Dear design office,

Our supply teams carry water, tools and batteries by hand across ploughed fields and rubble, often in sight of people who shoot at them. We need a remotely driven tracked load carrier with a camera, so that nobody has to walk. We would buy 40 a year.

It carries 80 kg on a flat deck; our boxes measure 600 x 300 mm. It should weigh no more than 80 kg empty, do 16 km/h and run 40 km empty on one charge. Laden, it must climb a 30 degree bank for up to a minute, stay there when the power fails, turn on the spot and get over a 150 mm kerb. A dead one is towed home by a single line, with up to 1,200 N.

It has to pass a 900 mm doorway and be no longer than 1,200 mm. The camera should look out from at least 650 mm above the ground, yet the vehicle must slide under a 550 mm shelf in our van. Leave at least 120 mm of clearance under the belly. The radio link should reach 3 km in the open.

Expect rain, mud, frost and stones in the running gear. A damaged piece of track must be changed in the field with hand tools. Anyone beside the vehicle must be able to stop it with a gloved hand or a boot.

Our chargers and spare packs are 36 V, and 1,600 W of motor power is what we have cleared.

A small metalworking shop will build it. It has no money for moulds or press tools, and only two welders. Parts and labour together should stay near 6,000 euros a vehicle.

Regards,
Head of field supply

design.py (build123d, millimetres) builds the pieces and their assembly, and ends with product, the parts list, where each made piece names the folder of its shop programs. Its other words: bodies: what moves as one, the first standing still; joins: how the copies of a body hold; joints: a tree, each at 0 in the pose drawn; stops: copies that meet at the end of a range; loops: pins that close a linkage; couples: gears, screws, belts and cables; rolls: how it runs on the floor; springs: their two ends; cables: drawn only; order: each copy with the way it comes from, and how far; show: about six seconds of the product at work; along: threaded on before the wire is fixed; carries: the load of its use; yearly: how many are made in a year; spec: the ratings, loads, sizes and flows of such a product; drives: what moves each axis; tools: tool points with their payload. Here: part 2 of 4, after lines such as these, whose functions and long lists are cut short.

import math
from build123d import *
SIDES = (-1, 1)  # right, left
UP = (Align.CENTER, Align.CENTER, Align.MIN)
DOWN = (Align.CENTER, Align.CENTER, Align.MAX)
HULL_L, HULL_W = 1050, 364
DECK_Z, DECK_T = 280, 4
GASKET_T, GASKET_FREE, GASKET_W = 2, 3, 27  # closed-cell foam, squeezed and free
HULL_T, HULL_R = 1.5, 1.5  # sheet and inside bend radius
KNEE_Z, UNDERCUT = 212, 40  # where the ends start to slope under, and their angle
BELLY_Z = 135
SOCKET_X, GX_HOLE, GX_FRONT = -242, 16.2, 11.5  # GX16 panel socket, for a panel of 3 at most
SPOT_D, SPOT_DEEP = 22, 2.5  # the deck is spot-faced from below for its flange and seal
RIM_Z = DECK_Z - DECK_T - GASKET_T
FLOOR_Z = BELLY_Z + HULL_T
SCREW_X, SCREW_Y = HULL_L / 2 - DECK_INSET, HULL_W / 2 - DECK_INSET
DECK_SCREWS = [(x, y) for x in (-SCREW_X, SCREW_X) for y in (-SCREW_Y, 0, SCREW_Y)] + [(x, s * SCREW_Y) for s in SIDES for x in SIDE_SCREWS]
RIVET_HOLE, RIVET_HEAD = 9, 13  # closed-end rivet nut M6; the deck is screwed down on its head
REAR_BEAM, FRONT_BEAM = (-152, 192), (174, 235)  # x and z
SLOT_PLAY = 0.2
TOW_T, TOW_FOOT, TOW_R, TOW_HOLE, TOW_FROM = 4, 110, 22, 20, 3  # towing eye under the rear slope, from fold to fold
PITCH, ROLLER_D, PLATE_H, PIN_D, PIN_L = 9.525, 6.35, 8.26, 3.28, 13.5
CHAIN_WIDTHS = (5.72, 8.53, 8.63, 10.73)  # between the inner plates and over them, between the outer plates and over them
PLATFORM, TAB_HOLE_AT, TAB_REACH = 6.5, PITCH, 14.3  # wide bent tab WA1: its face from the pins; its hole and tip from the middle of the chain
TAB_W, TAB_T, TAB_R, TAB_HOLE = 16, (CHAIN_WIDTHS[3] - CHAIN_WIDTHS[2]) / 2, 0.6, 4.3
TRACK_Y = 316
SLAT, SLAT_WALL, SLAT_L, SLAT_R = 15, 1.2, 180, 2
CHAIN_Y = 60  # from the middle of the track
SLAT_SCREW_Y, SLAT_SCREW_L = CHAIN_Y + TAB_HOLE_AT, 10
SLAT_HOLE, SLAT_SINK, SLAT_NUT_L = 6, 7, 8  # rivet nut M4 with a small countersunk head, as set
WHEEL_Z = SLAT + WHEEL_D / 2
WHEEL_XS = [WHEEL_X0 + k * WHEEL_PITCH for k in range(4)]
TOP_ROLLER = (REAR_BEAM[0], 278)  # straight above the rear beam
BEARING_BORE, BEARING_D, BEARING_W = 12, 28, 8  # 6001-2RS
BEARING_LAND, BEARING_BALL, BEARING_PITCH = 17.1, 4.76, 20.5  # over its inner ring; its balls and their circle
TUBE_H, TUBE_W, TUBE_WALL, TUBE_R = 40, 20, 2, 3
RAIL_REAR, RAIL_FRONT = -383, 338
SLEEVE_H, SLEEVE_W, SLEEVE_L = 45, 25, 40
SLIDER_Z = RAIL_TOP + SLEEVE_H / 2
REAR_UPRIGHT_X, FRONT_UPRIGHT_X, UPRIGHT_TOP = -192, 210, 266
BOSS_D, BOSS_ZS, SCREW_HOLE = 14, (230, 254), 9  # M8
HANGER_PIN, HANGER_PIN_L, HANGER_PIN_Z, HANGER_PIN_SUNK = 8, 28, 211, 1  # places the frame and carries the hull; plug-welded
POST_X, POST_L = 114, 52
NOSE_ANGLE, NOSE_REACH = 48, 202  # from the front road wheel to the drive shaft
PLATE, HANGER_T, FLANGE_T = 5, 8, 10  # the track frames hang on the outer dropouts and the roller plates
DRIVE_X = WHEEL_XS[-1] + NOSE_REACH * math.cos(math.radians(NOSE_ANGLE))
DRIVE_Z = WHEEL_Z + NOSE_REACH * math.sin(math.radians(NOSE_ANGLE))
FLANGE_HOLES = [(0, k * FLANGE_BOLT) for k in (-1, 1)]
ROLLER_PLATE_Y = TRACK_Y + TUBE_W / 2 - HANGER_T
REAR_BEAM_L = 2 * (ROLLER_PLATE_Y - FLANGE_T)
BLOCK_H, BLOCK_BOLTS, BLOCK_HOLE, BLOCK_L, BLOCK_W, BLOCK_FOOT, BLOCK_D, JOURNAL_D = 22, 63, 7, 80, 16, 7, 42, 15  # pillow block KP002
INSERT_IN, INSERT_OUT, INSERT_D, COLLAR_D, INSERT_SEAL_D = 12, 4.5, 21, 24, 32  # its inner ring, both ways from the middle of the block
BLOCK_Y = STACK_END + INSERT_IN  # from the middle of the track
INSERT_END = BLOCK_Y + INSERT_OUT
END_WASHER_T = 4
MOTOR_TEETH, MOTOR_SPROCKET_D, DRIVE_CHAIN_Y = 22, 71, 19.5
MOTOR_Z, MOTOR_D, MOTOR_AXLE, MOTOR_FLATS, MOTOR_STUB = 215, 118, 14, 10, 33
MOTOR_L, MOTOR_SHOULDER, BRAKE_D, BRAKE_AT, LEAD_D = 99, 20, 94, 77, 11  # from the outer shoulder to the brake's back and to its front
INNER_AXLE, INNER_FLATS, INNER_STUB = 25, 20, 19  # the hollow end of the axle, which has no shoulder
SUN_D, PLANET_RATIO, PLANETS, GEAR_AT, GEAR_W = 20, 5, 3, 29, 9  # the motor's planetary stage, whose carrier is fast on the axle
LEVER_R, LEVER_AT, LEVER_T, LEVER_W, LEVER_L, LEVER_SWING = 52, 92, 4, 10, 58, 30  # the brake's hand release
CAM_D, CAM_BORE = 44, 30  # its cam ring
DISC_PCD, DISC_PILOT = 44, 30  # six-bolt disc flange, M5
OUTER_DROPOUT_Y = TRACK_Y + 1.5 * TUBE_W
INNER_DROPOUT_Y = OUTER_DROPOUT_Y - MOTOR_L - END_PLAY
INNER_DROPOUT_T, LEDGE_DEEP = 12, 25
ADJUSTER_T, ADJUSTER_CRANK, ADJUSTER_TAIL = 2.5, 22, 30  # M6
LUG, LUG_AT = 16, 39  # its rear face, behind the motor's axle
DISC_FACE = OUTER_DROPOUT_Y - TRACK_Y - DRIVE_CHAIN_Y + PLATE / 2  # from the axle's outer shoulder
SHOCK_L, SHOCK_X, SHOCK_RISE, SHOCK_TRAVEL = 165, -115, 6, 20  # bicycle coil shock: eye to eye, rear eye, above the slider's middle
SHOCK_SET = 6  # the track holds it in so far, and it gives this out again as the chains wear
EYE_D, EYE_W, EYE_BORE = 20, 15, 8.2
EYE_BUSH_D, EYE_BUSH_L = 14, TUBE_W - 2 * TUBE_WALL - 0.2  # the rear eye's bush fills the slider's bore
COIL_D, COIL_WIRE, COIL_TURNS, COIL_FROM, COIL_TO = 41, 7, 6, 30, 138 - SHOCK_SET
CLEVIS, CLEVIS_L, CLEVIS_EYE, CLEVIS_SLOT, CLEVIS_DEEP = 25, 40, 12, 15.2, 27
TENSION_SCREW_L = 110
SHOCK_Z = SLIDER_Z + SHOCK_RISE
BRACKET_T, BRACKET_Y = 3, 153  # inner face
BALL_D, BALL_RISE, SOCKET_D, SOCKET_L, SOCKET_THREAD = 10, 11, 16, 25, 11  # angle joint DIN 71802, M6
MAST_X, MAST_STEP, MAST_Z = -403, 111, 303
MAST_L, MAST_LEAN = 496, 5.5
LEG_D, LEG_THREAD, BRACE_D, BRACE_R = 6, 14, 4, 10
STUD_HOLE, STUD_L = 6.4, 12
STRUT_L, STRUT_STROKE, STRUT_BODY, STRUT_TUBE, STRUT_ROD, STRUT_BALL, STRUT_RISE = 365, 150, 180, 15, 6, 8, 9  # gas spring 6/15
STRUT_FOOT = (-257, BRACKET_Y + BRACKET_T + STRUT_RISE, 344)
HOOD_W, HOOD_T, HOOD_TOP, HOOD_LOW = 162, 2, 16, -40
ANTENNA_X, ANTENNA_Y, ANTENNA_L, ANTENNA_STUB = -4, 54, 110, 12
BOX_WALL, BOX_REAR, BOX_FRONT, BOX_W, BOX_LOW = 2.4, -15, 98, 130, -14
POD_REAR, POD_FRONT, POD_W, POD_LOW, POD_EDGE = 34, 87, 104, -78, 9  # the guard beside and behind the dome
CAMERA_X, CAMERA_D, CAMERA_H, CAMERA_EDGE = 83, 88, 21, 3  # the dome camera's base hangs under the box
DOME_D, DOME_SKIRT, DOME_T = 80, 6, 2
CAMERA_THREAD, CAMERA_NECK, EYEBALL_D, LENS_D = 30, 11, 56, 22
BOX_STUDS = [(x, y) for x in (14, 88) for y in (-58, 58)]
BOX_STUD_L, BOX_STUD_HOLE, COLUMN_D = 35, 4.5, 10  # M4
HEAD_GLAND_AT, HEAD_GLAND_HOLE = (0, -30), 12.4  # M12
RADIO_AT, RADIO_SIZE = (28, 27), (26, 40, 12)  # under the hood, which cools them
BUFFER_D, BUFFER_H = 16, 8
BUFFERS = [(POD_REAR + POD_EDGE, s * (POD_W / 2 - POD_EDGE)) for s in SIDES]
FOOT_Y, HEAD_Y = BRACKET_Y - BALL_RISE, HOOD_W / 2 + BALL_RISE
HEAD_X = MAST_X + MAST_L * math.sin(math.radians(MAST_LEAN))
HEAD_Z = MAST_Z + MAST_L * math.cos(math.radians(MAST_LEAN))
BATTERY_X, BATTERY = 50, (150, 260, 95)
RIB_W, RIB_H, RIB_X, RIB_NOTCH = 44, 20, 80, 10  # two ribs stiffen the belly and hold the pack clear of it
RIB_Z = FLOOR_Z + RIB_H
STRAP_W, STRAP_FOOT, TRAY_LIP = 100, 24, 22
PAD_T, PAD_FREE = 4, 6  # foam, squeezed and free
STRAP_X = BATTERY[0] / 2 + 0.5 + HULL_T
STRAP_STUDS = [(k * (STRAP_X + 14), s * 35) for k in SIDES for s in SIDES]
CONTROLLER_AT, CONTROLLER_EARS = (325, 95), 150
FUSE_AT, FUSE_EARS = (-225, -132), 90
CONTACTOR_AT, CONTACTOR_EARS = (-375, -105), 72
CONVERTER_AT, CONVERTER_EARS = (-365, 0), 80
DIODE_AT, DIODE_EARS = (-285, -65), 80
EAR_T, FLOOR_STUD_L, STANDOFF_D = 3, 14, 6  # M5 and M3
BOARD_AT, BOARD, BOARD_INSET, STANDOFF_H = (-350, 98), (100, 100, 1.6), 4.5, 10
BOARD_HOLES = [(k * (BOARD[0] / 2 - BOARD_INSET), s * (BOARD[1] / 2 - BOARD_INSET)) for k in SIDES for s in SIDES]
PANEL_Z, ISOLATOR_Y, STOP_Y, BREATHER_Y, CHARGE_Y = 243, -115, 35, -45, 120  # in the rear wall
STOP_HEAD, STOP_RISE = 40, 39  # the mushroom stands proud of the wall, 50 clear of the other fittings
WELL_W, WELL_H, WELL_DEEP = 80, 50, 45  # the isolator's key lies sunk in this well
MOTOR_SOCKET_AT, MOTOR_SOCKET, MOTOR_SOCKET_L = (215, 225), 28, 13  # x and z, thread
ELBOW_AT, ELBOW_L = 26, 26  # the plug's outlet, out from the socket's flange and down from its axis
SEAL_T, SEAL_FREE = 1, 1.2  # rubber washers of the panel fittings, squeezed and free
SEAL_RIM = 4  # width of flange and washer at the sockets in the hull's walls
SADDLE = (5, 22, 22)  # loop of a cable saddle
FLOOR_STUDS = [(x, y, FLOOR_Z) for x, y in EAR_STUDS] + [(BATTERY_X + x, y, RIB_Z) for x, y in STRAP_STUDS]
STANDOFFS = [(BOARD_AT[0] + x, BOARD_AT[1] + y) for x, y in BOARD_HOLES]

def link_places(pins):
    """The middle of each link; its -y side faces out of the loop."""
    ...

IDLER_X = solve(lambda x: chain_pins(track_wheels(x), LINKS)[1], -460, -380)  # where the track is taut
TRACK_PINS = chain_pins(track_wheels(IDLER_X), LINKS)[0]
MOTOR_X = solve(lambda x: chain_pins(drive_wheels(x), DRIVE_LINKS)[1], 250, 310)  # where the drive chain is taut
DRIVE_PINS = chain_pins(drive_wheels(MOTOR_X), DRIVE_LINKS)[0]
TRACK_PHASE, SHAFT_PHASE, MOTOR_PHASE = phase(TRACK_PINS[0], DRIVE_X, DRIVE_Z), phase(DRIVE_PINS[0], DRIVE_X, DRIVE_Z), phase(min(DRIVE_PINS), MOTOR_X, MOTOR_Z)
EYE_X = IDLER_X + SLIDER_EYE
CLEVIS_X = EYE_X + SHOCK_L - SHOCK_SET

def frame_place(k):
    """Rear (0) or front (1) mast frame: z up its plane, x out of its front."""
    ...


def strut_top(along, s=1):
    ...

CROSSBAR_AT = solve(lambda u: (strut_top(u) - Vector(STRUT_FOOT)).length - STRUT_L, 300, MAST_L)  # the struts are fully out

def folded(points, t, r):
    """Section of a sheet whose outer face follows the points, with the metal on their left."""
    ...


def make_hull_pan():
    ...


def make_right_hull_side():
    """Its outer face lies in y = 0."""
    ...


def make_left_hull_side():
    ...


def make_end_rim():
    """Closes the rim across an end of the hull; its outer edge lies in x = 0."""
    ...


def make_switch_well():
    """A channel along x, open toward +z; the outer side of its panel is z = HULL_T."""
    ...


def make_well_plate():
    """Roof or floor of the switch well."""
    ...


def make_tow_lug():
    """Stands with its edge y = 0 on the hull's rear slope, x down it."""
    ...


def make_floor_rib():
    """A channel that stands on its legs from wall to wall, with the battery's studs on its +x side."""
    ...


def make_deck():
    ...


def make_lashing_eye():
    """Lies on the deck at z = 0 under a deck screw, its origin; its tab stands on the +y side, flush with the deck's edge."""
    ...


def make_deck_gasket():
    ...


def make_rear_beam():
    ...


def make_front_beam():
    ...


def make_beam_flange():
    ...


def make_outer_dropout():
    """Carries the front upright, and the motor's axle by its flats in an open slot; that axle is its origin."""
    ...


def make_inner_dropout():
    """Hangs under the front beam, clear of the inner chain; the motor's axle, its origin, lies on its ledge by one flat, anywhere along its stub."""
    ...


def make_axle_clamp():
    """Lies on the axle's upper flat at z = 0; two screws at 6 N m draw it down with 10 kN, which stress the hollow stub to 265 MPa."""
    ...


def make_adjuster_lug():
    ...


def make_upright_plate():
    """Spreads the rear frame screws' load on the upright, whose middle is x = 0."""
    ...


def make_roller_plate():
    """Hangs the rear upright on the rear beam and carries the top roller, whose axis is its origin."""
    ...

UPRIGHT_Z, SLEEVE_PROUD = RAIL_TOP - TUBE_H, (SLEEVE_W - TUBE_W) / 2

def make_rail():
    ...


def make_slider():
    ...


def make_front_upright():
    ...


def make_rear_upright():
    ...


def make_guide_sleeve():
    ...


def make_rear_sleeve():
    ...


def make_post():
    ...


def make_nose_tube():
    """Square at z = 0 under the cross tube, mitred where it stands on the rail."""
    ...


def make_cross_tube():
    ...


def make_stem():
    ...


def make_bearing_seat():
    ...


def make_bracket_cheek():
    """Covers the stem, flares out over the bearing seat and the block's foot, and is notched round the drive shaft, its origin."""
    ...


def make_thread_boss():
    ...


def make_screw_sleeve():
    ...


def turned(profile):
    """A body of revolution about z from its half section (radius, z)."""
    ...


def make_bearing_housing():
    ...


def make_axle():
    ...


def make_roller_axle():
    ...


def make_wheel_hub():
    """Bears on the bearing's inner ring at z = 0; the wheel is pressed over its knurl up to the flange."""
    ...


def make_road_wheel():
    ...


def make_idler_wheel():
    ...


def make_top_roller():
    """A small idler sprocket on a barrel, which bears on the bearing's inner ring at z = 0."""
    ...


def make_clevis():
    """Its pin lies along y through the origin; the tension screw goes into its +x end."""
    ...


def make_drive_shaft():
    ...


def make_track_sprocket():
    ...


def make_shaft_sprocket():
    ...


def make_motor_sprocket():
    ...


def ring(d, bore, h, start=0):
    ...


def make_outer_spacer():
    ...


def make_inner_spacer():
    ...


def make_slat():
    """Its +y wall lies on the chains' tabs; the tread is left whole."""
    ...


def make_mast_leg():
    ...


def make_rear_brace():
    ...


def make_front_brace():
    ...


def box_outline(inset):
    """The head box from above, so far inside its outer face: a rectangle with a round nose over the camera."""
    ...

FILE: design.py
def make_head_box():
    """A tray for the radios under the hood. A guard hangs from it beside and behind the camera, and carries the head when the mast is folded."""
    top, outside, room = HOOD_TOP - HOOD_T, box_outline(0), box_outline(BOX_WALL)
    with BuildPart() as box:
        with BuildSketch(Plane.XY.offset(BOX_LOW)):
            add(outside)
        extrude(amount=top - GASKET_T - BOX_LOW)
        with BuildSketch(Plane.XY.offset(BOX_LOW + BOX_WALL)):
            add(room)
        extrude(amount=top - BOX_LOW, mode=Mode.SUBTRACT)
        with BuildSketch(Plane.XY.offset(BOX_LOW)):  # the guard
            with Locations((POD_FRONT, 0)):
                for inset, mode in ((0, Mode.ADD), (BOX_WALL, Mode.SUBTRACT)):
                    RectangleRounded(2 * (POD_FRONT - POD_REAR - inset), POD_W - 2 * inset, POD_EDGE - inset, mode=mode)
                Rectangle(POD_W, 2 * POD_W, align=(Align.MAX, Align.CENTER), mode=Mode.INTERSECT)
            with Locations(*BUFFERS):  # posts for the buffers
                Circle(BUFFER_D / 2)
        extrude(amount=POD_LOW - BOX_LOW)
        with BuildSketch(Plane.XY.offset(top)):  # columns for the studs, which set the gasket's squeeze
            with Locations(*BOX_STUDS):
                Circle(COLUMN_D / 2)
        extrude(amount=BOX_LOW - top)
        with Locations(*[(x, y, top) for x, y in BOX_STUDS]):
            Hole(BOX_STUD_HOLE / 2)
        with Locations((*HEAD_GLAND_AT, BOX_LOW + BOX_WALL)):
            Hole(HEAD_GLAND_HOLE / 2, BOX_WALL)
        with Locations((CAMERA_X, 0, BOX_LOW + BOX_WALL)):
            Hole((CAMERA_THREAD + 0.6) / 2, BOX_WALL)
    return box.part


def make_head_gasket():
    outside, inside = box_outline(-2), box_outline(4)
    with BuildPart() as gasket:
        with BuildSketch():
            add(outside)
            add(inside, mode=Mode.SUBTRACT)
            with Locations(*BOX_STUDS):
                Circle(COLUMN_D / 2 + 0.2, mode=Mode.SUBTRACT)
        extrude(amount=GASKET_FREE)
    return gasket.part


# ---------------------------------------------------------------- inside the hull

def make_battery_tray():
    end = BATTERY[1] / 2 + HULL_R + HULL_T
    section = folded([(-end, TRAY_LIP), (-end, 0), (end, 0), (end, TRAY_LIP)], HULL_T, HULL_R)
    with BuildPart() as tray:
        with BuildSketch(Plane.YZ):
            add(section)
        extrude(amount=BATTERY[0] / 2, both=True)
        with BuildSketch():
            RectangleRounded(2 * (STRAP_X + STRAP_FOOT), STRAP_W, 5)
        extrude(amount=HULL_T)
        with Locations(*STRAP_STUDS):
            Hole(5.5 / 2)
    return tray.part


def make_battery_strap():
    top, toe = BATTERY[2] + PAD_T + HULL_T, STRAP_X + STRAP_FOOT
    section = folded([(toe, HULL_T), (STRAP_X + HULL_T, HULL_T), (STRAP_X + HULL_T, top), (-STRAP_X - HULL_T, top), (-STRAP_X - HULL_T, HULL_T), (-toe, HULL_T)], HULL_T, HULL_R)
    with BuildPart() as strap:
        with BuildSketch(Plane.XZ):
            add(section)
        extrude(amount=STRAP_W / 2, both=True)
        with Locations(*STRAP_STUDS):
            Hole(6 / 2)
    return strap.part


def make_battery_pad():
    with BuildPart() as pad:
        with BuildSketch():
            RectangleRounded(BATTERY[0] - 16, STRAP_W - 4, 5)
        extrude(amount=PAD_FREE)
    return pad.part


def make_mixer_board():
    with BuildPart() as board:
        with BuildSketch():
            Rectangle(*BOARD[:2])
            with Locations(*BOARD_HOLES):
                Circle(3.2 / 2, mode=Mode.SUBTRACT)
        extrude(amount=BOARD[2])
    return board.part


# ---------------------------------------------------------------- bought units

def chain_tab(side):
    """The tab of an outer link: it rises out of the loop and is bent over toward that side of z."""
    root = CHAIN_WIDTHS[2] / 2
    section = folded([(-PLATFORM, TAB_REACH), (-PLATFORM, root), (-0.75 * PIN_D, root)], TAB_T, TAB_R)
    with BuildPart() as tab:
        with BuildSketch(Plane.YZ):
            add(section)
        extrude(amount=TAB_W / 2, both=True)
        with Locations(Plane.XZ.offset(PLATFORM) * Pos(0, TAB_HOLE_AT)):
            Hole(TAB_HOLE / 2, TAB_T)
        if side < 0:
            mirror(about=Plane.XY, mode=Mode.REPLACE)
    return tab.part


def chain_inner_links(pins):
    """The inner links of a closed chain with their rollers and pins."""
    gap, over = CHAIN_WIDTHS[:2]
    with BuildPart() as link:
        with BuildSketch(Plane.XY.offset(gap / 2), Plane.XY.offset(-over / 2)):
            SlotCenterToCenter(PITCH, PLATE_H)
        extrude(amount=(over - gap) / 2)
        with GridLocations(PITCH, 0, 2, 1):
            Cylinder(ROLLER_D / 2, gap)
            Cylinder(PIN_D / 2, PIN_L)
    return Part(Compound([link.solid().moved(place) for place in link_places(pins)[::2]]).wrapped)


def chain_outer_plates(pins, tab=None):
    gap, over = CHAIN_WIDTHS[2:]
    with BuildPart() as link:
        with BuildSketch(Plane.XY.offset(gap / 2), Plane.XY.offset(-over / 2)):
            SlotCenterToCenter(PITCH, PLATE_H)
            with GridLocations(PITCH, 0, 2, 1):
                Circle(PIN_D / 2, mode=Mode.SUBTRACT)
        extrude(amount=(over - gap) / 2)
        if tab:
            add(tab)
    return Part(Compound([plate.moved(place) for place in link_places(pins)[1::2] for plate in link.solids()]).wrapped)


def make_track_chain():
    return chain_inner_links(TRACK_PINS)


def make_track_chain_plates():
    return chain_outer_plates(TRACK_PINS, chain_tab(1))


def make_opposite_track_chain():
    """The same chain laid the other way round, so that the tabs of both point to the slats' ends."""
    return chain_inner_links(TRACK_PINS)


def make_opposite_track_chain_plates():
    return chain_outer_plates(TRACK_PINS, chain_tab(-1))


def make_drive_chain():
    return chain_inner_links(DRIVE_PINS)


def make_drive_chain_plates():
    return chain_outer_plates(DRIVE_PINS)


def make_motor_stator():
    """The axle with the wound stator and the planets on their carrier; z = 0 is its outer shoulder."""
    r, carrier, stack, end = MOTOR_SHOULDER / 2, 2.5 - GEAR_AT, -GEAR_AT - GEAR_W - 3, -MOTOR_L - INNER_STUB
    planet = (PLANET_RATIO - 1) * SUN_D / 2
    core = turned([(0, 0), (r, 0), (r, carrier), (42, carrier), (42, -GEAR_AT), (MOTOR_AXLE / 2, -GEAR_AT), (MOTOR_AXLE / 2, stack), (44, stack), (44, -68), (r, -68), (r, -88),
                   (INNER_AXLE / 2, -88), (INNER_AXLE / 2, -MOTOR_L + 1), (0, -MOTOR_L + 1)])
    with BuildPart() as stator:
        add(core)
        for d, flats, start, run in ((MOTOR_AXLE, MOTOR_FLATS, 0, MOTOR_STUB), (INNER_AXLE, INNER_FLATS, end, INNER_STUB + 1)):
            with BuildSketch(Plane.XY.offset(start)):
                Circle(d / 2)
                Rectangle(d, flats, mode=Mode.INTERSECT)
            extrude(amount=run)
        with BuildSketch(Plane.XY.offset(-GEAR_AT)):
            with PolarLocations((SUN_D + planet) / 2, PLANETS):
                Circle(planet / 2 - 0.1)
        extrude(amount=-GEAR_W)
        with Locations(Plane.YX.offset(-end)):
            Hole((LEAD_D + 0.2) / 2, 58)  # the lead runs from the winding out through the stub
    return stator.part


def make_motor_rotor():
    """The magnet drum round the stator, with the sun gear on its outer end and the hub of the brake's disc on its inner one."""
    bore, sun_bore, top = MOTOR_SHOULDER / 2 + 0.05, MOTOR_AXLE / 2 + 0.05, -GEAR_AT - GEAR_W - 0.5
    return turned([(sun_bore, -GEAR_AT - 0.1), (SUN_D / 2, -GEAR_AT - 0.1), (SUN_D / 2, top), (49.5, top), (49.5, -70.5), (13, -70.5), (13, -86), (bore, -86), (bore, -68.5), (44.5, -68.5), (44.5, top - 2), (sun_bore, top - 2)])


def make_motor_hub():
    """The shell, with the ring gear inside it and the sprocket's flange on its outer end."""
    r, bore, z, ring_ = MOTOR_D / 2, MOTOR_SHOULDER / 2 + 0.05, -DISC_FACE, PLANET_RATIO * SUN_D / 2
    shell = turned([(bore, z + 3), (DISC_PILOT / 2, z + 3), (DISC_PILOT / 2, z), (27, z), (27, -21), (r - 9, -23), (r, -23), (r, -27), (r - 4, -30), (r - 4, -66), (r, -69), (r, -73), (r - 9, -73), (r - 11, 1 - BRAKE_AT),
                    (17.05, 1 - BRAKE_AT), (17.05, -71), (51, -71), (51, -GEAR_AT - GEAR_W), (ring_, -GEAR_AT - GEAR_W), (ring_, 3 - GEAR_AT), (14, 3 - GEAR_AT), (14, 2.6 - GEAR_AT), (bore, 2.6 - GEAR_AT)])
    with BuildPart() as hub:
        add(shell)
        with Locations((0, 0, z)):
            with PolarLocations(DISC_PCD / 2, 6):
                Hole(5 / 2, 10)
    return hub.part


def make_motor_brake():
    """The brake's can, fast on the axle; its disc rides on the rotor. Behind the sealed room lies the slot of the hand release."""
    r, bore = BRAKE_D / 2, MOTOR_SHOULDER / 2
    can = turned([(13.1, -71.5), (17, -71.5), (17, -BRAKE_AT), (r, -BRAKE_AT), (r, 2 - MOTOR_L), (r - 2, -MOTOR_L), (INNER_AXLE / 2, -MOTOR_L), (INNER_AXLE / 2, -88), (bore, -88), (bore, -86.1), (13.1, -86.1)])
    with BuildPart() as brake:
        add(can)
        with BuildSketch(Plane.XY.offset(0.1 - LEVER_AT)):
            Circle(CAM_D / 2 + 0.1)
            with PolarLocations(0, 5, -LEVER_SWING / 2, LEVER_SWING, endpoint=True):
                Rectangle(BRAKE_D, LEVER_W, align=(Align.MIN, Align.CENTER))
            Circle(CAM_BORE / 2 - 0.1, mode=Mode.SUBTRACT)
        extrude(amount=-LEVER_T - 0.2, mode=Mode.SUBTRACT)
    return brake.part


def make_brake_lever():
    """Its cam ring lifts the brake's armature and latches at both ends; its handle reaches into the gap between track and hull."""
    with BuildPart() as lever:
        with BuildSketch(Plane.XY.offset(-LEVER_AT)):
            Circle(CAM_D / 2)
            SlotCenterPoint((LEVER_R / 2, 0), (LEVER_R, 0), LEVER_W)
            Circle(CAM_BORE / 2, mode=Mode.SUBTRACT)
        extrude(amount=-LEVER_T)
        with Locations((LEVER_R, 0, -LEVER_AT - LEVER_L)):
            Cylinder(8 / 2, LEVER_L, align=UP)
            Cylinder(12 / 2, 24, align=UP)
        fillet(lever.edges().group_by(Axis.Z)[0], 3)
    return lever.part


def make_chain_adjuster():
    """Its eye lies on z = 0 round the motor's axle, and its cranked tail points to -x."""
    with BuildPart() as adjuster:
        with BuildSketch():
            Circle(MOTOR_AXLE)
            Rectangle(ADJUSTER_CRANK, 12, align=(Align.MAX, Align.CENTER))
            Circle((MOTOR_AXLE + SLOT_PLAY) / 2, mode=Mode.SUBTRACT)
        extrude(amount=ADJUSTER_T)
        with Locations((-ADJUSTER_CRANK, 0)):
            Box(5, 12, LUG / 2 + 4, align=(Align.MIN, Align.CENTER, Align.MIN))
        with Locations(Plane.YZ.offset(-ADJUSTER_CRANK) * Pos(0, LUG / 2)):
            Cylinder(6 / 2, ADJUSTER_TAIL, align=DOWN)
    return adjuster.part


def make_pillow_block():
    """The shaft lies along z through the origin; the foot stands on y = -BLOCK_H."""
    with BuildPart() as block:
        with BuildSketch(Plane.XZ.offset(BLOCK_H)):
            SlotOverall(BLOCK_L, BLOCK_W)
            with GridLocations(BLOCK_BOLTS, 0, 2, 1):
                Circle(BLOCK_HOLE / 2, mode=Mode.SUBTRACT)
        extrude(amount=-BLOCK_FOOT)
        with BuildSketch():
            Circle(BLOCK_D / 2)
            Rectangle(BLOCK_D - 2, BLOCK_H - 2, align=(Align.CENTER, Align.MAX))
        extrude(amount=BLOCK_W / 2, both=True)
        Hole((INSERT_D + 0.1) / 2)
        with Locations((0, 0, BLOCK_W / 2), (0, 0, -BLOCK_W / 2)):
            Cylinder(INSERT_SEAL_D / 2, BLOCK_W - 2 * INSERT_OUT + 0.2, mode=Mode.SUBTRACT)  # the insert's seals lie back from the faces
    return block.part


def make_pillow_block_insert():
    """The inner ring, with its collar toward -z."""
    return turned([(JOURNAL_D / 2, -INSERT_IN), (COLLAR_D / 2, -INSERT_IN), (COLLAR_D / 2, -INSERT_OUT), (INSERT_D / 2, -INSERT_OUT), (INSERT_D / 2, INSERT_OUT), (JOURNAL_D / 2, INSERT_OUT)])


def make_bearing_outer_ring():
    """The outer ring with both seals and its raceway."""
    lip = BEARING_LAND / 2 + 0.05
    blank = turned([(BEARING_D / 2, 0), (BEARING_D / 2, BEARING_W), (11.9, BEARING_W), (11.9, BEARING_W - 0.3), (lip, BEARING_W - 0.3), (lip, 0.3), (11.9, 0.3), (11.9, 0)])
    with BuildPart() as outer:
        add(blank)
        with Locations((0, 0, BEARING_W / 2)):
            Torus(BEARING_PITCH / 2, BEARING_BALL / 2 + 0.05, mode=Mode.SUBTRACT)
    return outer.part


def make_bearing_inner_ring():
    blank = ring(BEARING_LAND, BEARING_BORE, BEARING_W)
    with BuildPart() as inner:
        add(blank)
        with Locations((0, 0, BEARING_W / 2)):
            Torus(BEARING_PITCH / 2, BEARING_BALL / 2)
    return inner.part


def shock_end(profile, at, bush_l):
    """A turned part of the shock along z, with a bushed eye across y."""
    body = turned(profile)
    with BuildPart() as end:
        add(body)
        with Locations(Plane.XZ * Pos(0, at)):
            Cylinder(EYE_D / 2, EYE_W - 1)
            Cylinder(EYE_BUSH_D / 2, bush_l)
            chamfer([e for face in end.faces().filter_by(Plane.XZ).filter_by(lambda f: abs(f.center().Y) > EYE_W / 2 - 0.1) for e in face.outer_wire().edges()], 0.4)
            Hole(8.05 / 2)
    return end.part


PISTON_Z = 62 - SHOCK_SET  # the piston's front face


def make_shock_body():
    cap = PISTON_Z + SHOCK_SET
    low = cap - 6 - SHOCK_TRAVEL
    return shock_end([(0, 6), (6.5, 6), (6.5, 16), (14, 18), (14, 92), (5.05, 92), (5.05, cap), (10, cap), (10, low), (0, low)], 0, EYE_BUSH_L)


def make_shock_collar():
    with BuildPart() as collar:
        with BuildSketch(Plane.XY.offset(COIL_FROM)):
            Circle(24)
            with PolarLocations(24, 8):
                Circle(2.5, mode=Mode.SUBTRACT)
            Circle(14, mode=Mode.SUBTRACT)
        extrude(amount=-8)
    return collar.part


def make_shock_rod():
    eye = SHOCK_L - SHOCK_SET
    return shock_end([(0, PISTON_Z - 6), (9.95, PISTON_Z - 6), (9.95, PISTON_Z), (5, PISTON_Z), (5, COIL_TO), (23, COIL_TO), (23, COIL_TO + 4), (6.5, COIL_TO + 9), (6.5, eye - 6), (0, eye - 6)], eye, EYE_W)


def make_shock_spring():
    height = COIL_TO - COIL_FROM - COIL_WIRE
    with BuildPart() as spring:
        with BuildLine():
            coil = Helix(height / COIL_TURNS, height, COIL_D / 2, center=(0, 0, COIL_FROM + COIL_WIRE / 2))
        with BuildSketch(Plane(coil @ 0, z_dir=coil % 0)):
            Circle(COIL_WIRE / 2)
        sweep(is_frenet=True)
    return spring.part


def make_tube_plug():
    with BuildPart() as plug:
        with BuildSketch():
            RectangleRounded(TUBE_H, TUBE_W, TUBE_R)
        extrude(amount=4)
        fillet(plug.edges().group_by(Axis.Z)[-1], 1.5)
        with BuildSketch():
            Rectangle(TUBE_H - 7, TUBE_W - 7)
        extrude(amount=-12)
        with BuildSketch(*[Plane.XY.offset(-z) for z in (4, 8, 12)]):  # ribs, as the tube bends them
            RectangleRounded(TUBE_H - 2 * TUBE_WALL, TUBE_W - 2 * TUBE_WALL, TUBE_R - TUBE_WALL)
        extrude(amount=1.2)
        Box(TUBE_H - 10, TUBE_W - 10, 12, align=DOWN, mode=Mode.SUBTRACT)
    return plug.part


def ball_stud(ball, rise):
    """M6 stud that seats on z = 0."""
    with BuildPart() as stud:
        with BuildSketch():
            RegularPolygon(9 / 2, 6, major_radius=False)
        extrude(amount=0.3 * rise)
        Cylinder(0.25 * ball, rise, align=UP)
        Cylinder(6 / 2, STUD_L, align=DOWN)
        with Locations((0, 0, rise)):
            Sphere(ball / 2)
    return stud.part

def ball_socket(ball, head, shank, length):
    """The ball's middle is the origin, the mouth faces -z and the shank points along +x."""
    with BuildPart(mode=Mode.PRIVATE) as socket:
        Sphere(head / 2)
        with Locations(Plane.YZ.offset(0.25 * head)):
            Cylinder(shank / 2, length - 0.25 * head, align=UP)
        with Locations((0, 0, -0.3 * ball)):
            Cylinder(0.45 * head, head, align=DOWN, mode=Mode.SUBTRACT)
        Sphere(ball / 2 + 0.05, mode=Mode.SUBTRACT)
    return socket.part


def make_ball_stud():
    return ball_stud(BALL_D, BALL_RISE)


def make_ball_socket():
    blank = ball_socket(BALL_D, SOCKET_D, 10, SOCKET_L)
    with BuildPart() as socket:
        add(blank)
        with Locations(Plane.YZ.offset(SOCKET_L)):
            Hole(6 / 2, SOCKET_THREAD)
    return socket.part


def make_dust_cap():
    """Covers the ball stud's neck, between its hexagon and the socket."""
    neck, low, high = BALL_D / 4, 0.3 * BALL_RISE, BALL_RISE - 3.8
    return turned([(neck, low), (5, low), (6.5, low + 2), (6, high), (3.5, high), (neck, low + 2.5)])


def make_strut_stud():
    return ball_stud(STRUT_BALL, STRUT_RISE)


STRUT_END, STRUT_STUB = 16, 7  # from a ball to the end of its socket, and the M6 that screws into it
STRUT_CAP = STRUT_END + STRUT_BODY - 12  # the rod's guide, where the piston stops


def make_strut_socket():
    blank = ball_socket(STRUT_BALL, 13, 9, STRUT_END)
    with BuildPart() as socket:
        add(blank)
        with Locations(Plane.YZ.offset(STRUT_END)):
            Hole(6 / 2, STRUT_STUB + 1)
    return socket.part


def make_strut_tube():
    r, end = STRUT_TUBE / 2, STRUT_END + STRUT_BODY
    barrel = turned([(0, STRUT_END - STRUT_STUB), (3, STRUT_END - STRUT_STUB), (3, STRUT_END), (r - 2, STRUT_END), (r, STRUT_END + 2), (r, end - 1), (r - 1, end), (STRUT_ROD / 2 + 0.05, end),
                     (STRUT_ROD / 2 + 0.05, STRUT_CAP), (6, STRUT_CAP), (6, STRUT_CAP - STRUT_STROKE - 5), (0, STRUT_CAP - STRUT_STROKE - 5)])
    with BuildPart() as cylinder:
        add(barrel, rotation=(0, 90, 0))
    return cylinder.part


def make_strut_rod():
    tip = STRUT_L - STRUT_END + STRUT_STUB
    stem = turned([(0, STRUT_CAP - 5), (5.95, STRUT_CAP - 5), (5.95, STRUT_CAP), (STRUT_ROD / 2, STRUT_CAP), (STRUT_ROD / 2, tip), (0, tip)])
    with BuildPart() as rod:
        add(stem, rotation=(0, 90, 0))
    return rod.part


def make_antenna():
    return turned([(0, -ANTENNA_STUB), (3, -ANTENNA_STUB), (3, 0), (6, 0), (6, 22), (5, 26), (4.5, ANTENNA_L - 2), (3, ANTENNA_L), (0, ANTENNA_L)])


def make_camera():
    """Pendant dome camera: its base seats on z = 0, and the eyeball under the dome looks along +x."""
    r, c, middle = CAMERA_D / 2, CAMERA_EDGE, CAMERA_H + DOME_SKIRT
    base = turned([(0, -CAMERA_NECK), (CAMERA_THREAD / 2, -CAMERA_NECK), (CAMERA_THREAD / 2, 0), (r, 0), (r, CAMERA_H - c), (r - c, CAMERA_H), (0, CAMERA_H)])
    with BuildPart() as camera:
        add(base)
        with Locations((0, 0, middle)):
            Sphere(EYEBALL_D / 2, arc_size1=-30, align=None)
        with Locations(Plane.YZ * Pos(0, middle + LENS_D / 2)):
            Cylinder(LENS_D / 2, EYEBALL_D / 2 + 1, align=UP)
    return camera.part


def make_camera_window():
    """The smoked dome: a hemisphere on a short skirt."""
    with BuildPart() as window:
        with BuildSketch(Plane.XZ):
            for r, mode in ((DOME_D / 2, Mode.ADD), (DOME_D / 2 - DOME_T, Mode.SUBTRACT)):
                with Locations((0, CAMERA_H)):
                    SlotCenterToCenter(2 * DOME_SKIRT, 2 * r, rotation=90, mode=mode)
            with Locations((0, CAMERA_H)):
                Rectangle(DOME_D, DOME_D, align=(Align.MIN, Align.MIN), mode=Mode.INTERSECT)
        revolve(axis=Axis.Z)
    return window.part


def make_radio():
    with BuildPart() as radio:
        Box(*RADIO_SIZE, align=DOWN)
        fillet(radio.edges().filter_by(Axis.Z), 2)
    return radio.part


def make_buffer():
    return turned([(0, 0), (BUFFER_D / 2, 0), (BUFFER_D / 2 - 1.5, -BUFFER_H), (0, -BUFFER_H)])


def panel_socket(thread, front, rim=SEAL_RIM):
    """GX panel socket: its flange lies behind the panel, under z = 0."""
    r = thread / 2
    return turned([(0, -12), (r - 3, -12), (r - 3, -7.5), (r, -7.5), (r, -2.5), (r + rim, -2.5), (r + rim, 0), (r, 0), (r, front), (r - 1.4, front), (r - 1.4, 1), (0, 1)])


def make_deck_socket():
    return panel_socket(16, GX_FRONT, 2)


def make_charge_socket():
    return panel_socket(20, 13)


def make_head_plug():
    body = turned([(0, 1), (6.45, 1), (6.45, GX_FRONT), (8, GX_FRONT), (8, 5.5), (9.5, 5.5), (9.5, 15.5), (7.5, 15.5), (7.5, 26.5), (5.5, 29.5), (5.5, 36.5), (3.5, 36.5), (3.5, 28.5), (0, 28.5)])
    with BuildPart() as plug:
        add(body)
        with Locations((6.5, 0, 33.5), (-6.5, 0, 33.5)):
            Box(4, 5, 5)  # ears of the cable clamp
    return plug.part


def make_motor_socket():
    return panel_socket(MOTOR_SOCKET, MOTOR_SOCKET_L)


def make_motor_plug():
    """An elbow plug with a screw ring; its lead leaves along +x."""
    r, front = MOTOR_SOCKET / 2, MOTOR_SOCKET_L
    body = turned([(0, 1), (r - 1.55, 1), (r - 1.55, front), (r, front), (r, 7), (r + 3, 7), (r + 3, front + 4), (r - 2, front + 4), (r - 2, ELBOW_AT + 8), (r - 5, ELBOW_AT + 11), (0, ELBOW_AT + 11)])
    with BuildPart() as plug:
        add(body)
        with Locations(Plane.YZ.offset(ELBOW_L) * Pos(0, ELBOW_AT)):
            Cylinder(LEAD_D / 2 + 3, ELBOW_L, align=DOWN)
            Hole((LEAD_D + 0.2) / 2, 4)
    return plug.part


def make_breather():
    """Its hexagon seats on z = 0; the membrane lies under its cap."""
    with BuildPart() as vent:
        with BuildSketch():
            RegularPolygon(16 / 2, 6, major_radius=False)
        extrude(amount=3)
        Cylinder(15 / 2, 6, align=UP)
        Cylinder(12 / 2, 10, align=DOWN)
        with Locations((0, 0, 4)):
            Hole(7 / 2, 14)
            Cylinder(1.2 / 2, 15, rotation=(90, 0, 0), mode=Mode.SUBTRACT)
    return vent.part


def make_charge_cap():
    return turned([(0, 13), (10, 13), (10, 6), (12, 6), (12, 15), (11, 16), (0, 16)])


def panel_seal(d, rim):
    """Lies on the panel at z = 0, under a fitting's shoulder."""
    return ring(d + 2 * rim, d, SEAL_FREE)


def cable_gland(thread, bore):
    """Its hexagon seats on z = 0."""
    r = thread / 2
    body = turned([(bore / 2, -8), (r, -8), (r, 5.5), (r + 2.5, 7), (r + 2.5, 17), (r - 0.5, 22), (bore / 2, 22)])
    with BuildPart() as gland:
        with BuildSketch():
            RegularPolygon(r + 1.5, 6, major_radius=False)
            Circle(r - 1, mode=Mode.SUBTRACT)
        extrude(amount=4.5)
        add(body)
    return gland.part


def make_cable_saddle():
    with BuildPart() as saddle:
        Box(20, SADDLE[1], 2, align=UP)
        with BuildSketch(Plane.YZ):
            with Locations((0, SADDLE[2] / 2)):
                RectangleRounded(*SADDLE[1:], 3)
                RectangleRounded(SADDLE[1] - 4, SADDLE[2] - 4, 1, mode=Mode.SUBTRACT)
        extrude(amount=SADDLE[0] / 2, both=True)
    return saddle.part


def make_stop_button():
    with BuildPart() as body:
        Cylinder(29.5 / 2, 11, align=UP)
        Cylinder(22 / 2, 13, align=DOWN)
        with Locations((0, 0, 11)):
            Hole(18.3 / 2, 6)
    return body.part


def make_stop_head():
    mushroom = turned([(0, 10), (9, 10), (9, 20), (STOP_HEAD / 2, 20), (STOP_HEAD / 2, STOP_RISE), (0, STOP_RISE)])
    with BuildPart() as head:
        add(mushroom)
        fillet(head.edges().group_by(Axis.Z)[-1], 9.5)
    return head.part


def make_stop_contacts():
    with BuildPart() as contacts:
        with Locations((0, 0, -13)):
            Box(29.5, 29.5, 6, align=DOWN)
            Box(10, 38, 34, align=DOWN)
    return contacts.part


def make_isolator():
    """Its body lies behind the panel, under z = 0, with two terminal studs."""
    with BuildPart() as body:
        Cylinder(38 / 2, 30, align=DOWN)
        Cylinder(22 / 2, 12, align=UP)
        with Locations((0, 0, 12)):
            Hole(10.1 / 2, 10)
            Box(14.4, 3.4, 6, align=DOWN, mode=Mode.SUBTRACT)  # the key's lugs enter here, and a quarter turn locks them in
        with Locations((0, 0, 3)):
            Cylinder(14.8 / 2, 3, align=UP, mode=Mode.SUBTRACT)
        with Locations((0, -11, -30), (0, 11, -30)):
            Cylinder(6 / 2, 12, align=DOWN)
    return body.part


def make_isolator_key():
    with BuildPart() as key:
        with Locations((0, 0, 2)):
            Cylinder(10 / 2, 14, align=UP)
        with Locations((0, 0, 4.5)):
            Box(3, 14, 2.8)
        with BuildSketch(Plane.XY.offset(14)):
            SlotOverall(38, 10, rotation=90)
        extrude(amount=14)
    return key.part


def eared(size, ears, studs):
    """A case on a foot with two ears for M5, and terminals (x, y, diameter, height) on top."""
    with BuildPart() as case:
        with BuildSketch():
            SlotCenterToCenter(ears, 16)
            with GridLocations(ears, 0, 2, 1):
                Circle(5.5 / 2, mode=Mode.SUBTRACT)
        extrude(amount=EAR_T)
        with BuildSketch():
            RectangleRounded(*size[:2], 4)
        extrude(amount=size[2])
        for x, y, d, h in studs:
            with Locations((x, y, size[2])):
                Cylinder(d / 2, h, align=UP)
    return case.part


CONTROLLER, FUSE, CONTACTOR, CONVERTER, DIODE = (126, 70, 36), (66, 28, 22), (48, 48, 50), (56, 58, 22), (60, 21, 24)
CONTROLLER_PLUGS = [(-48, -20, 9, 10), (-48, 20, 9, 10), (-15, 0, 10, 10), (40, 0, 14, 10)]  # two poles, signal, motor
FUSE_STUDS = [(15, 0, 8, 8), (-15, 0, 8, 8)]
CONTACTOR_STUDS = [(-12, 10, 8, 10), (12, 10, 8, 10), (-8, -15, 5, 6), (8, -15, 5, 6)]  # in, out, coil, coil
CONVERTER_PLUGS = [(-15, -18, 6, 6), (15, -18, 6, 6), (0, 18, 7, 6)]  # plus, minus, 12 V
DIODE_STUDS = [(-10, 0, 8, 6), (10, 0, 8, 6)]  # anode, cathode
BATTERY_POLES = [(-45, -105, 10, 8), (-45, 105, 10, 8), (-45, 72, 10, 8)]  # plus, minus, charge


def make_controller():
    return eared(CONTROLLER, CONTROLLER_EARS, CONTROLLER_PLUGS)


def make_fuse_holder():
    return eared(FUSE, FUSE_EARS, FUSE_STUDS)


def make_contactor():
    return eared(CONTACTOR, CONTACTOR_EARS, CONTACTOR_STUDS)


def make_converter():
    return eared(CONVERTER, CONVERTER_EARS, CONVERTER_PLUGS)


def make_return_diode():
    return eared(DIODE, DIODE_EARS, DIODE_STUDS)


def make_battery():
    with BuildPart() as pack:
        Box(*BATTERY, align=UP)
        fillet(pack.edges().filter_by(Axis.Z), 6)
        for x, y, d, h in BATTERY_POLES:
            with Locations((x, y, BATTERY[2])):
                Cylinder(d / 2, h, align=UP)
    return pack.part


# ---------------------------------------------------------------- fasteners

def nut(d, flats, h, collar=0):
    """Hexagon nut on z = 0; with a collar it has a nylon insert."""
    corners = flats / 2 / math.cos(math.pi / 6)
    c = (corners - flats / 2) * 0.8
    top = [(0.47 * flats, h), (0.4 * flats, h + collar), (d / 2, h + collar)] if collar else [(d / 2, h)]
    blank = turned([(d / 2, 0), (flats / 2 - 0.05, 0), (corners + 0.05, c), (corners + 0.05, h - c), (flats / 2 - 0.05, h), *top])
    with BuildPart() as piece:
        with BuildSketch():
            RegularPolygon(flats / 2, 6, major_radius=False)
        extrude(amount=h + collar)
        add(blank, mode=Mode.INTERSECT)
    return piece.part


def hex_bolt(d, length, flats, h):
    with BuildPart() as bolt:
        with BuildSketch():
            RegularPolygon(flats / 2, 6, major_radius=False)
        extrude(amount=h)
        Cylinder(d / 2, length, align=DOWN)
    return bolt.part


def shoulder_screw(length):
    """ISO 7379 with a shoulder of 8 and an M6 end."""
    head = socket_screw(7.98, length, 13, 5.5, 4, 0.5)
    with BuildPart() as screw:
        add(head)
        Cylinder(6 / 2, length + 11, align=DOWN)
    return screw.part


def socket_screw(d, length, head, h, key, edge=0):
    with BuildPart() as screw:
        Cylinder(head / 2, h, align=UP)
        if edge:
            fillet(screw.edges().sort_by(Axis.Z)[-1], edge)
        Cylinder(d / 2, length, align=DOWN)
        with BuildSketch(Plane.XY.offset(h)):
            RegularPolygon(key / 2, 6, major_radius=False)
        extrude(amount=-0.55 * h, mode=Mode.SUBTRACT)
    return screw.part


def plain_rod(d, length, align=UP):
    with BuildPart() as rod:
        Cylinder(d / 2, length, align=align)
    return rod.part


def weld_screw(d, length, *tip):
    """Its flat head lies under z = 0."""
    return turned([(0, -1.5), (6.5, -1.5), (6.5, 0), (d / 2, 0), (d / 2, length), *tip])


def make_floor_stud():
    return weld_screw(5, FLOOR_STUD_L, (0, FLOOR_STUD_L))


def make_standoff():
    return weld_screw(STANDOFF_D, STANDOFF_H, (1.5, STANDOFF_H), (1.5, STANDOFF_H - 6), (0, STANDOFF_H - 6))


def make_slat_nut():
    """As set: its head lies flush in the slat's face at z = 0, and its neck is folded under the wall."""
    r, sink, back = SLAT_HOLE / 2, (SLAT_SINK - SLAT_HOLE) / 2, -SLAT_WALL
    return turned([(2.4, 0), (SLAT_SINK / 2, 0), (r, -sink), (r, back), (r + 1, back), (r + 1, back - 1.2), (r, back - 1.2), (r, -SLAT_NUT_L), (2, -SLAT_NUT_L), (2, back - 1.8), (2.4, back - 1.8)])


def make_rim_nut():
    """As set: its head with the seal under it stands on z = 0, and its neck is folded under the rim."""
    r = RIVET_HOLE / 2
    return turned([(3.6, GASKET_T), (RIVET_HEAD / 2, GASKET_T), (RIVET_HEAD / 2, 0), (r, 0), (r, -HULL_T), (6, -HULL_T), (6, -HULL_T - 1.5), (r, -HULL_T - 2), (r, -19), (0, -19), (0, -17), (3, -17), (3, -4.5), (3.6, -4.5)])


# ---------------------------------------------------------------- places

def side_on(x, y, z, turn=0):
    """A piece's xy plane stands along the vehicle, and its z points to the right."""
    return Location((x, y, z), (90, 0, turn))


def flat(s, x, y, z, t):
    """A plate whose inner face is y from the middle of the vehicle."""
    return side_on(x, s * (y + t / 2) + t / 2, z)


def outward(s, x, y, z):
    """A piece's z points to the side s."""
    return Location((x, y, z), (-90 * s, 0, 0))


def forward(x, y, z):
    """A piece's z points forward, and its x up."""
    return Location(Plane((x, y, z), x_dir=(0, 0, 1), z_dir=(1, 0, 0)))


def nose(s, down, y=0):
    """On the line from the drive shaft down to the front road wheel: z along it, x across it and forward."""
    a = math.radians(NOSE_ANGLE)
    return Location(Plane((DRIVE_X - down * math.cos(a), s * TRACK_Y + y, DRIVE_Z - down * math.sin(a)), x_dir=(math.sin(a), 0, -math.cos(a)), z_dir=(math.cos(a), 0, math.sin(a))))


def toward(start, end, mouth):
    """A ball socket at start whose shank points to end, and whose mouth faces that way along y."""
    way = (Vector(end) - Vector(start)).normalized()
    back = Vector(0, -mouth, 0)
    return Location(Plane(start, x_dir=way, z_dir=back - way * back.dot(way)))


HEAD = Pos(HEAD_X, 0, HEAD_Z)
STATIONS = [(s, x, z) for s in SIDES for x, z in [*[(x, WHEEL_Z) for x in WHEEL_XS], (IDLER_X, SLIDER_Z), TOP_ROLLER]]
ROAD, IDLERS, ROLLERS = (0, 1, 2, 3, 6, 7, 8, 9), (4, 10), (5, 11)
PAIRS = [(s, k) for s in SIDES for k in SIDES]
LEGS = [(k, s) for k in (0, 1) for s in SIDES]


def axle_ends(out, stations=range(12)):
    """Both ends of each axle, out from the middle of its track."""
    return [outward(k, STATIONS[i][1], STATIONS[i][0] * TRACK_Y + k * out, STATIONS[i][2]) for i in stations for k in SIDES]


def leg_ends(k, s):
    return (frame_place(k) * Pos(0, s * FOOT_Y, 0)).position, (frame_place(k) * Pos(0, s * HEAD_Y, MAST_L)).position


def strut_place(s):
    return toward((STRUT_FOOT[0], s * STRUT_FOOT[1], STRUT_FOOT[2]), strut_top(CROSSBAR_AT, s), -s)


def rear_wall(y, x=0):
    """A piece's z points out of the rear wall, from x in front of its outer face."""
    return Location((x - HULL_L / 2, y, PANEL_Z), (0, -90, 0))


MOTORS = [outward(s, MOTOR_X, s * OUTER_DROPOUT_Y, MOTOR_Z) for s in SIDES]
MOTOR_HUBS = [p * Rot(0, 0, -s * MOTOR_PHASE) for p, s in zip(MOTORS, SIDES)]
MOTOR_ENDS = [p * Pos(0, 0, HANGER_T) for p in MOTORS]
LUGS = [Location((MOTOR_X - LUG_AT, s * (OUTER_DROPOUT_Y + HANGER_T + LUG / 2), MOTOR_Z), (0, -90, 0)) for s in SIDES]
CLAMPS = [Pos(MOTOR_X, s * (INNER_DROPOUT_Y - INNER_DROPOUT_T / 2), MOTOR_Z + INNER_FLATS / 2) for s in SIDES]
CHAINS, OPPOSITE_CHAINS = [[side_on(0, s * TRACK_Y + k * CHAIN_Y, 0) for s in SIDES] for k in SIDES]
TABS = [side_on(0, s * TRACK_Y, 0) * p * Pos(0, -PLATFORM) for s in SIDES for p in link_places(TRACK_PINS)[1::2]]  # where each slat lies; y points into the loop
SLAT_SEATS = [p * Location((0, 0, -k * SLAT_SCREW_Y), (-90, 0, 0)) for p in TABS for k in SIDES]
DRIVE_CHAINS = [side_on(0, s * (TRACK_Y + DRIVE_CHAIN_Y), 0) for s in SIDES]
SHOCKS = [forward(EYE_X, s * TRACK_Y, SHOCK_Z) for s in SIDES]
EYES = [(s, x, w) for s in SIDES for x, w in ((EYE_X, TUBE_W), (CLEVIS_X, CLEVIS))]
BLOCKS = [nose(s, 0, k * BLOCK_Y) for s, k in PAIRS]
SHAFT_ENDS = [outward(k, DRIVE_X, s * TRACK_Y + k * INSERT_END, DRIVE_Z) for s, k in PAIRS]
BLOCK_SCREWS = [p * Pos(k * BLOCK_BOLTS / 2, 0, BLOCK_FOOT - BLOCK_H) for p in BLOCKS for k in SIDES]
FLANGE_SCREWS = [outward(s, REAR_BEAM[0] + x, s * (ROLLER_PLATE_Y + HANGER_T), REAR_BEAM[1] + z) for s in SIDES for x, z in FLANGE_HOLES]
REAR_SCREWS, FRONT_SCREWS = [[outward(s, x, s * OUTER_DROPOUT_Y, z) for s in SIDES for z in BOSS_ZS] for x in (REAR_UPRIGHT_X, FRONT_UPRIGHT_X)]
HANGER_PINS = [outward(s * k, x, s * (TRACK_Y + TUBE_W - k * (TUBE_W / 2 - HANGER_PIN_SUNK)), HANGER_PIN_Z) for s in SIDES for k, x in zip(SIDES, (REAR_UPRIGHT_X, FRONT_UPRIGHT_X))]
POST_FACES = [Location((POST_X + k * TUBE_H / 2, s * TRACK_Y, SHOCK_Z), (0, 90 * k, 0)) for s, k in PAIRS]
ON_BRACKET = [i for i, (x, y) in enumerate(DECK_SCREWS) if y]  # on a mast bracket or a lashing eye, which are equally thick
DECK_SEATS = [Pos(x, y, DECK_Z + BRACKET_T * (i in ON_BRACKET)) for i, (x, y) in enumerate(DECK_SCREWS)]
BALL_SEATS = [p for k, s in LEGS for p in (outward(-s, MAST_X + k * MAST_STEP, s * BRACKET_Y, MAST_Z), outward(s, HEAD_X + k * MAST_STEP, s * HOOD_W / 2, HEAD_Z))]
STRUT_SEATS = [outward(s, x, y - s * STRUT_RISE, z) for s in SIDES for x, y, z in (strut_place(s).position, strut_top(CROSSBAR_AT, s))]
CAMERA = HEAD * Location((CAMERA_X, 0, BOX_LOW), (180, 0, 0))
HEAD_GLAND = HEAD * Location((*HEAD_GLAND_AT, BOX_LOW), (180, 0, 0))
SIDE_WALLS = [outward(s, MOTOR_SOCKET_AT[0], s * HULL_W / 2, MOTOR_SOCKET_AT[1]) * Rot(0, 0, 90 * s) for s in SIDES]  # at the motors' sockets, x down
MOTOR_SOCKETS = [p * Pos(0, 0, -HULL_T - SEAL_T) for p in SIDE_WALLS]
WELL = rear_wall(ISOLATOR_Y, WELL_DEEP + HULL_T)
TOW = Location((-HULL_L / 2, -TOW_T / 2, KNEE_Z), (-90, 0, UNDERCUT)) * Pos(TOW_FROM, 0)
STOP_SEAT, ISOLATOR_SEAT = rear_wall(STOP_Y), rear_wall(ISOLATOR_Y, WELL_DEEP)
ANTENNAS = [HEAD * Pos(ANTENNA_X, s * ANTENNA_Y, HOOD_TOP) for s in SIDES]
SOCKET_Z = DECK_Z - DECK_T + SPOT_DEEP - SEAL_T  # the deck socket's flange
BATTERY_Z = RIB_Z + HULL_T
BOARD_Z = BELLY_Z + STANDOFF_H
BEHIND = lambda t: Location((0, 0, -t), (180, 0, 0))

if __name__ == "__main__":
    lashing_eye, end_rim, rim_nut, floor_stud, standoff, saddle = make_lashing_eye(), make_end_rim(), make_rim_nut(), make_floor_stud(), make_standoff(), make_cable_saddle()
    washer_4, washer_6, washer_8, washer_10, washer_14 = ring(9, 4.3, 0.8), ring(12, 6.4, 1.6), ring(16, 8.4, 1.6), ring(20, 10.5, 2), ring(28, 15, 2.5)
    wheel_washer, idler_washer, end_washer = ring(30, 10.5, 2.5), ring(40, 10.5, 2.5), ring(21, 8.4, END_WASHER_T)
    lock_4, lock_5, lock_6, lock_10 = nut(4, 7, 3.2, 1.8), nut(5, 8, 4.7, 1.5), nut(6, 10, 5.2, 1.8), nut(10, 16, 8.4, 3)
    nut_10, nut_12, motor_nut, socket_nut = nut(10, 16, 8.4), nut(12, 17, 4), nut(14, 21, 12.8, 4.2), nut(MOTOR_SOCKET, 32, 4)
    bracket_screw, clamp_screw, front_screw, rear_screw = socket_screw(6, 25, 10, 6, 5, 0.6), socket_screw(6, 45, 10, 6, 5, 0.6), socket_screw(8, 25, 13, 8, 6, 0.8), socket_screw(8, 35, 13, 8, 6, 0.8)
    deck_screw, disc_screw, board_screw = socket_screw(6, 20, 10, 6, 5, 0.6), socket_screw(5, 12, 9.5, 2.75, 3, 2.3), socket_screw(3, 6, 5.5, 3, 2.5, 0.3)
    block_bolt, bolt_8, eye_bolt, clevis_bolt = hex_bolt(6, 30, 10, 4), hex_bolt(8, 20, 13, 5.3), shoulder_screw(TUBE_W), shoulder_screw(CLEVIS)
    tension_screw, hood_stud, hanger_pin = plain_rod(10, TENSION_SCREW_L, DOWN), plain_rod(4, BOX_STUD_L), plain_rod(HANGER_PIN, HANGER_PIN_L)
    rib, well_plate, lug, clamp, upright_plate, screw_sleeve = make_floor_rib(), make_well_plate(), make_adjuster_lug(), make_axle_clamp(), make_upright_plate(), make_screw_sleeve()
    brake, adjuster, motor_socket, motor_plug, dust_cap = make_motor_brake(), make_chain_adjuster(), make_motor_socket(), make_motor_plug(), make_dust_cap()
    flange, outer_dropout, inner_dropout, roller_plate = make_beam_flange(), make_outer_dropout(), make_inner_dropout(), make_roller_plate()
    rail, sleeve, rear_sleeve, rear_upright, front_upright, post = make_rail(), make_guide_sleeve(), make_rear_sleeve(), make_rear_upright(), make_front_upright(), make_post()
    nose_tube, cross_tube, stem, seat, cheek, thread_boss, plug = make_nose_tube(), make_cross_tube(), make_stem(), make_bearing_seat(), make_bracket_cheek(), make_thread_boss(), make_tube_plug()
    housing, axle, roller_axle, outer_ring, inner_ring = make_bearing_housing(), make_axle(), make_roller_axle(), make_bearing_outer_ring(), make_bearing_inner_ring()
    hub, road_wheel, idler_wheel, top_roller, slider, clevis = make_wheel_hub(), make_road_wheel(), make_idler_wheel(), make_top_roller(), make_slider(), make_clevis()
    shock_body, shock_collar, shock_rod, shock_spring = make_shock_body(), make_shock_collar(), make_shock_rod(), make_shock_spring()
    shaft, track_sprocket, shaft_sprocket, motor_sprocket = make_drive_shaft(), make_track_sprocket(), make_shaft_sprocket(), make_motor_sprocket()
    outer_spacer, inner_spacer, block, insert, stator, rotor = make_outer_spacer(), make_inner_spacer(), make_pillow_block(), make_pillow_block_insert(), make_motor_stator(), make_motor_rotor()
    drive_chain, drive_plates, track_chain, track_plates, slat = make_drive_chain(), make_drive_chain_plates(), make_track_chain(), make_track_chain_plates(), make_slat()
    opposite_chain, opposite_plates, motor_hub, lever = make_opposite_track_chain(), make_opposite_track_chain_plates(), make_motor_hub(), make_brake_lever()
    slat_nut, slat_screw, buffer = make_slat_nut(), socket_screw(4, SLAT_SCREW_L, 7, 4, 3), make_buffer()
    leg, rear_brace, front_brace, stud, socket = make_mast_leg(), make_rear_brace(), make_front_brace(), make_ball_stud(), make_ball_socket()
    strut_stud, strut_socket, strut_tube, strut_rod, antenna, radio = make_strut_stud(), make_strut_socket(), make_strut_tube(), make_strut_rod(), make_antenna(), make_radio()
    controller, seal_6, seal_12, seal_28 = make_controller(), panel_seal(6, 3), panel_seal(12, 2), panel_seal(MOTOR_SOCKET, SEAL_RIM)
    braced = lambda k, s: frame_place(k) * Location(Plane(((LEG_D + BRACE_D) / 2, 0, 0), x_dir=(0, s, 0), z_dir=(s, 0, 0)))

    assembly = Compound(children=[
        Location() * make_hull_pan(),  # Hull pan-1
        Pos(0, -HULL_W / 2, 0) * make_right_hull_side(),  # Right hull side-1
        Pos(0, HULL_W / 2, 0) * make_left_hull_side(),  # Left hull side-1
        *[Location((k * HULL_L / 2, 0, RIM_Z - HULL_T), (0, 0, 90 - 90 * k)) * end_rim for k in SIDES],  # End rim

        *[Location((BATTERY_X + k * RIB_X, 0, FLOOR_Z), (0, 0, 90 - 90 * k)) * rib for k in SIDES],  # Floor rib
        WELL * make_switch_well(),  # Switch well-1
        *[WELL * Location((k * (WELL_H + HULL_T) / 2 + HULL_T / 2, 0, 0), (0, -90, 0)) * well_plate for k in SIDES],  # Well plate
        TOW * make_tow_lug(),  # Tow lug-1
        side_on(REAR_BEAM[0], REAR_BEAM_L / 2, REAR_BEAM[1]) * make_rear_beam(),  # Rear beam-1
        side_on(FRONT_BEAM[0], OUTER_DROPOUT_Y, FRONT_BEAM[1]) * make_front_beam(),  # Front beam-1
        *[flat(s, REAR_BEAM[0], REAR_BEAM_L / 2, REAR_BEAM[1], FLANGE_T) * flange for s in SIDES],  # Beam flange
        *[flat(s, MOTOR_X, OUTER_DROPOUT_Y, MOTOR_Z, HANGER_T) * outer_dropout for s in SIDES],  # Outer dropout
        *[flat(s, MOTOR_X, INNER_DROPOUT_Y - INNER_DROPOUT_T, MOTOR_Z, INNER_DROPOUT_T) * inner_dropout for s in SIDES],  # Inner dropout
        *[p * BEHIND(0) * lug for p in LUGS],  # Adjuster lug
        *[Pos(x, y, RIM_Z) * rim_nut for x, y in DECK_SCREWS],  # Rim nut
        *[Pos(x, y, z - HULL_T) * floor_stud for x, y, z in FLOOR_STUDS],  # Floor stud
        *[Pos(x, y, BELLY_Z) * standoff for x, y in STANDOFFS],  # Standoff
        Pos(0, 0, DECK_Z - DECK_T - GASKET_FREE) * make_deck_gasket(),  # Deck gasket-1
        Pos(0, 0, DECK_Z - DECK_T) * make_deck(),  # Deck-1
        *[Location((x, y, DECK_Z), (0, 0, 90 - 90 * y / SCREW_Y)) * lashing_eye for x, y in DECK_SCREWS if x >= 0 and y],  # Lashing eye
        *[p * washer_6 for p in DECK_SEATS],  # Deck washer
        *[p * Pos(0, 0, 1.6) * deck_screw for i, p in enumerate(DECK_SEATS) if i not in ON_BRACKET],  # Deck screw
        *[DECK_SEATS[i] * Pos(0, 0, 1.6) * bracket_screw for i in ON_BRACKET],  # Bracket screw

        *[forward(RAIL_REAR, s * TRACK_Y, WHEEL_Z) * rail for s in SIDES],  # Rail
        *[forward(REAR_UPRIGHT_X - SLEEVE_L / 2, s * TRACK_Y, SLIDER_Z) * sleeve for s in SIDES],  # Guide sleeve
        *[forward(RAIL_REAR, s * TRACK_Y, SLIDER_Z) * rear_sleeve for s in SIDES],  # Rear sleeve
        *[Location((REAR_UPRIGHT_X, s * (TRACK_Y + TUBE_W), UPRIGHT_Z), (0, 0, 90 + 90 * s)) * rear_upright for s in SIDES],  # Rear upright
        *[Pos(FRONT_UPRIGHT_X, s * (TRACK_Y + TUBE_W), UPRIGHT_Z) * front_upright for s in SIDES],  # Front upright
        *[p * BEHIND(0) * screw_sleeve for p in REAR_SCREWS],  # Screw sleeve
        *[p * BEHIND(0) * thread_boss for p in FRONT_SCREWS],  # Thread boss
        *[p * hanger_pin for p in HANGER_PINS],  # Hanger pin
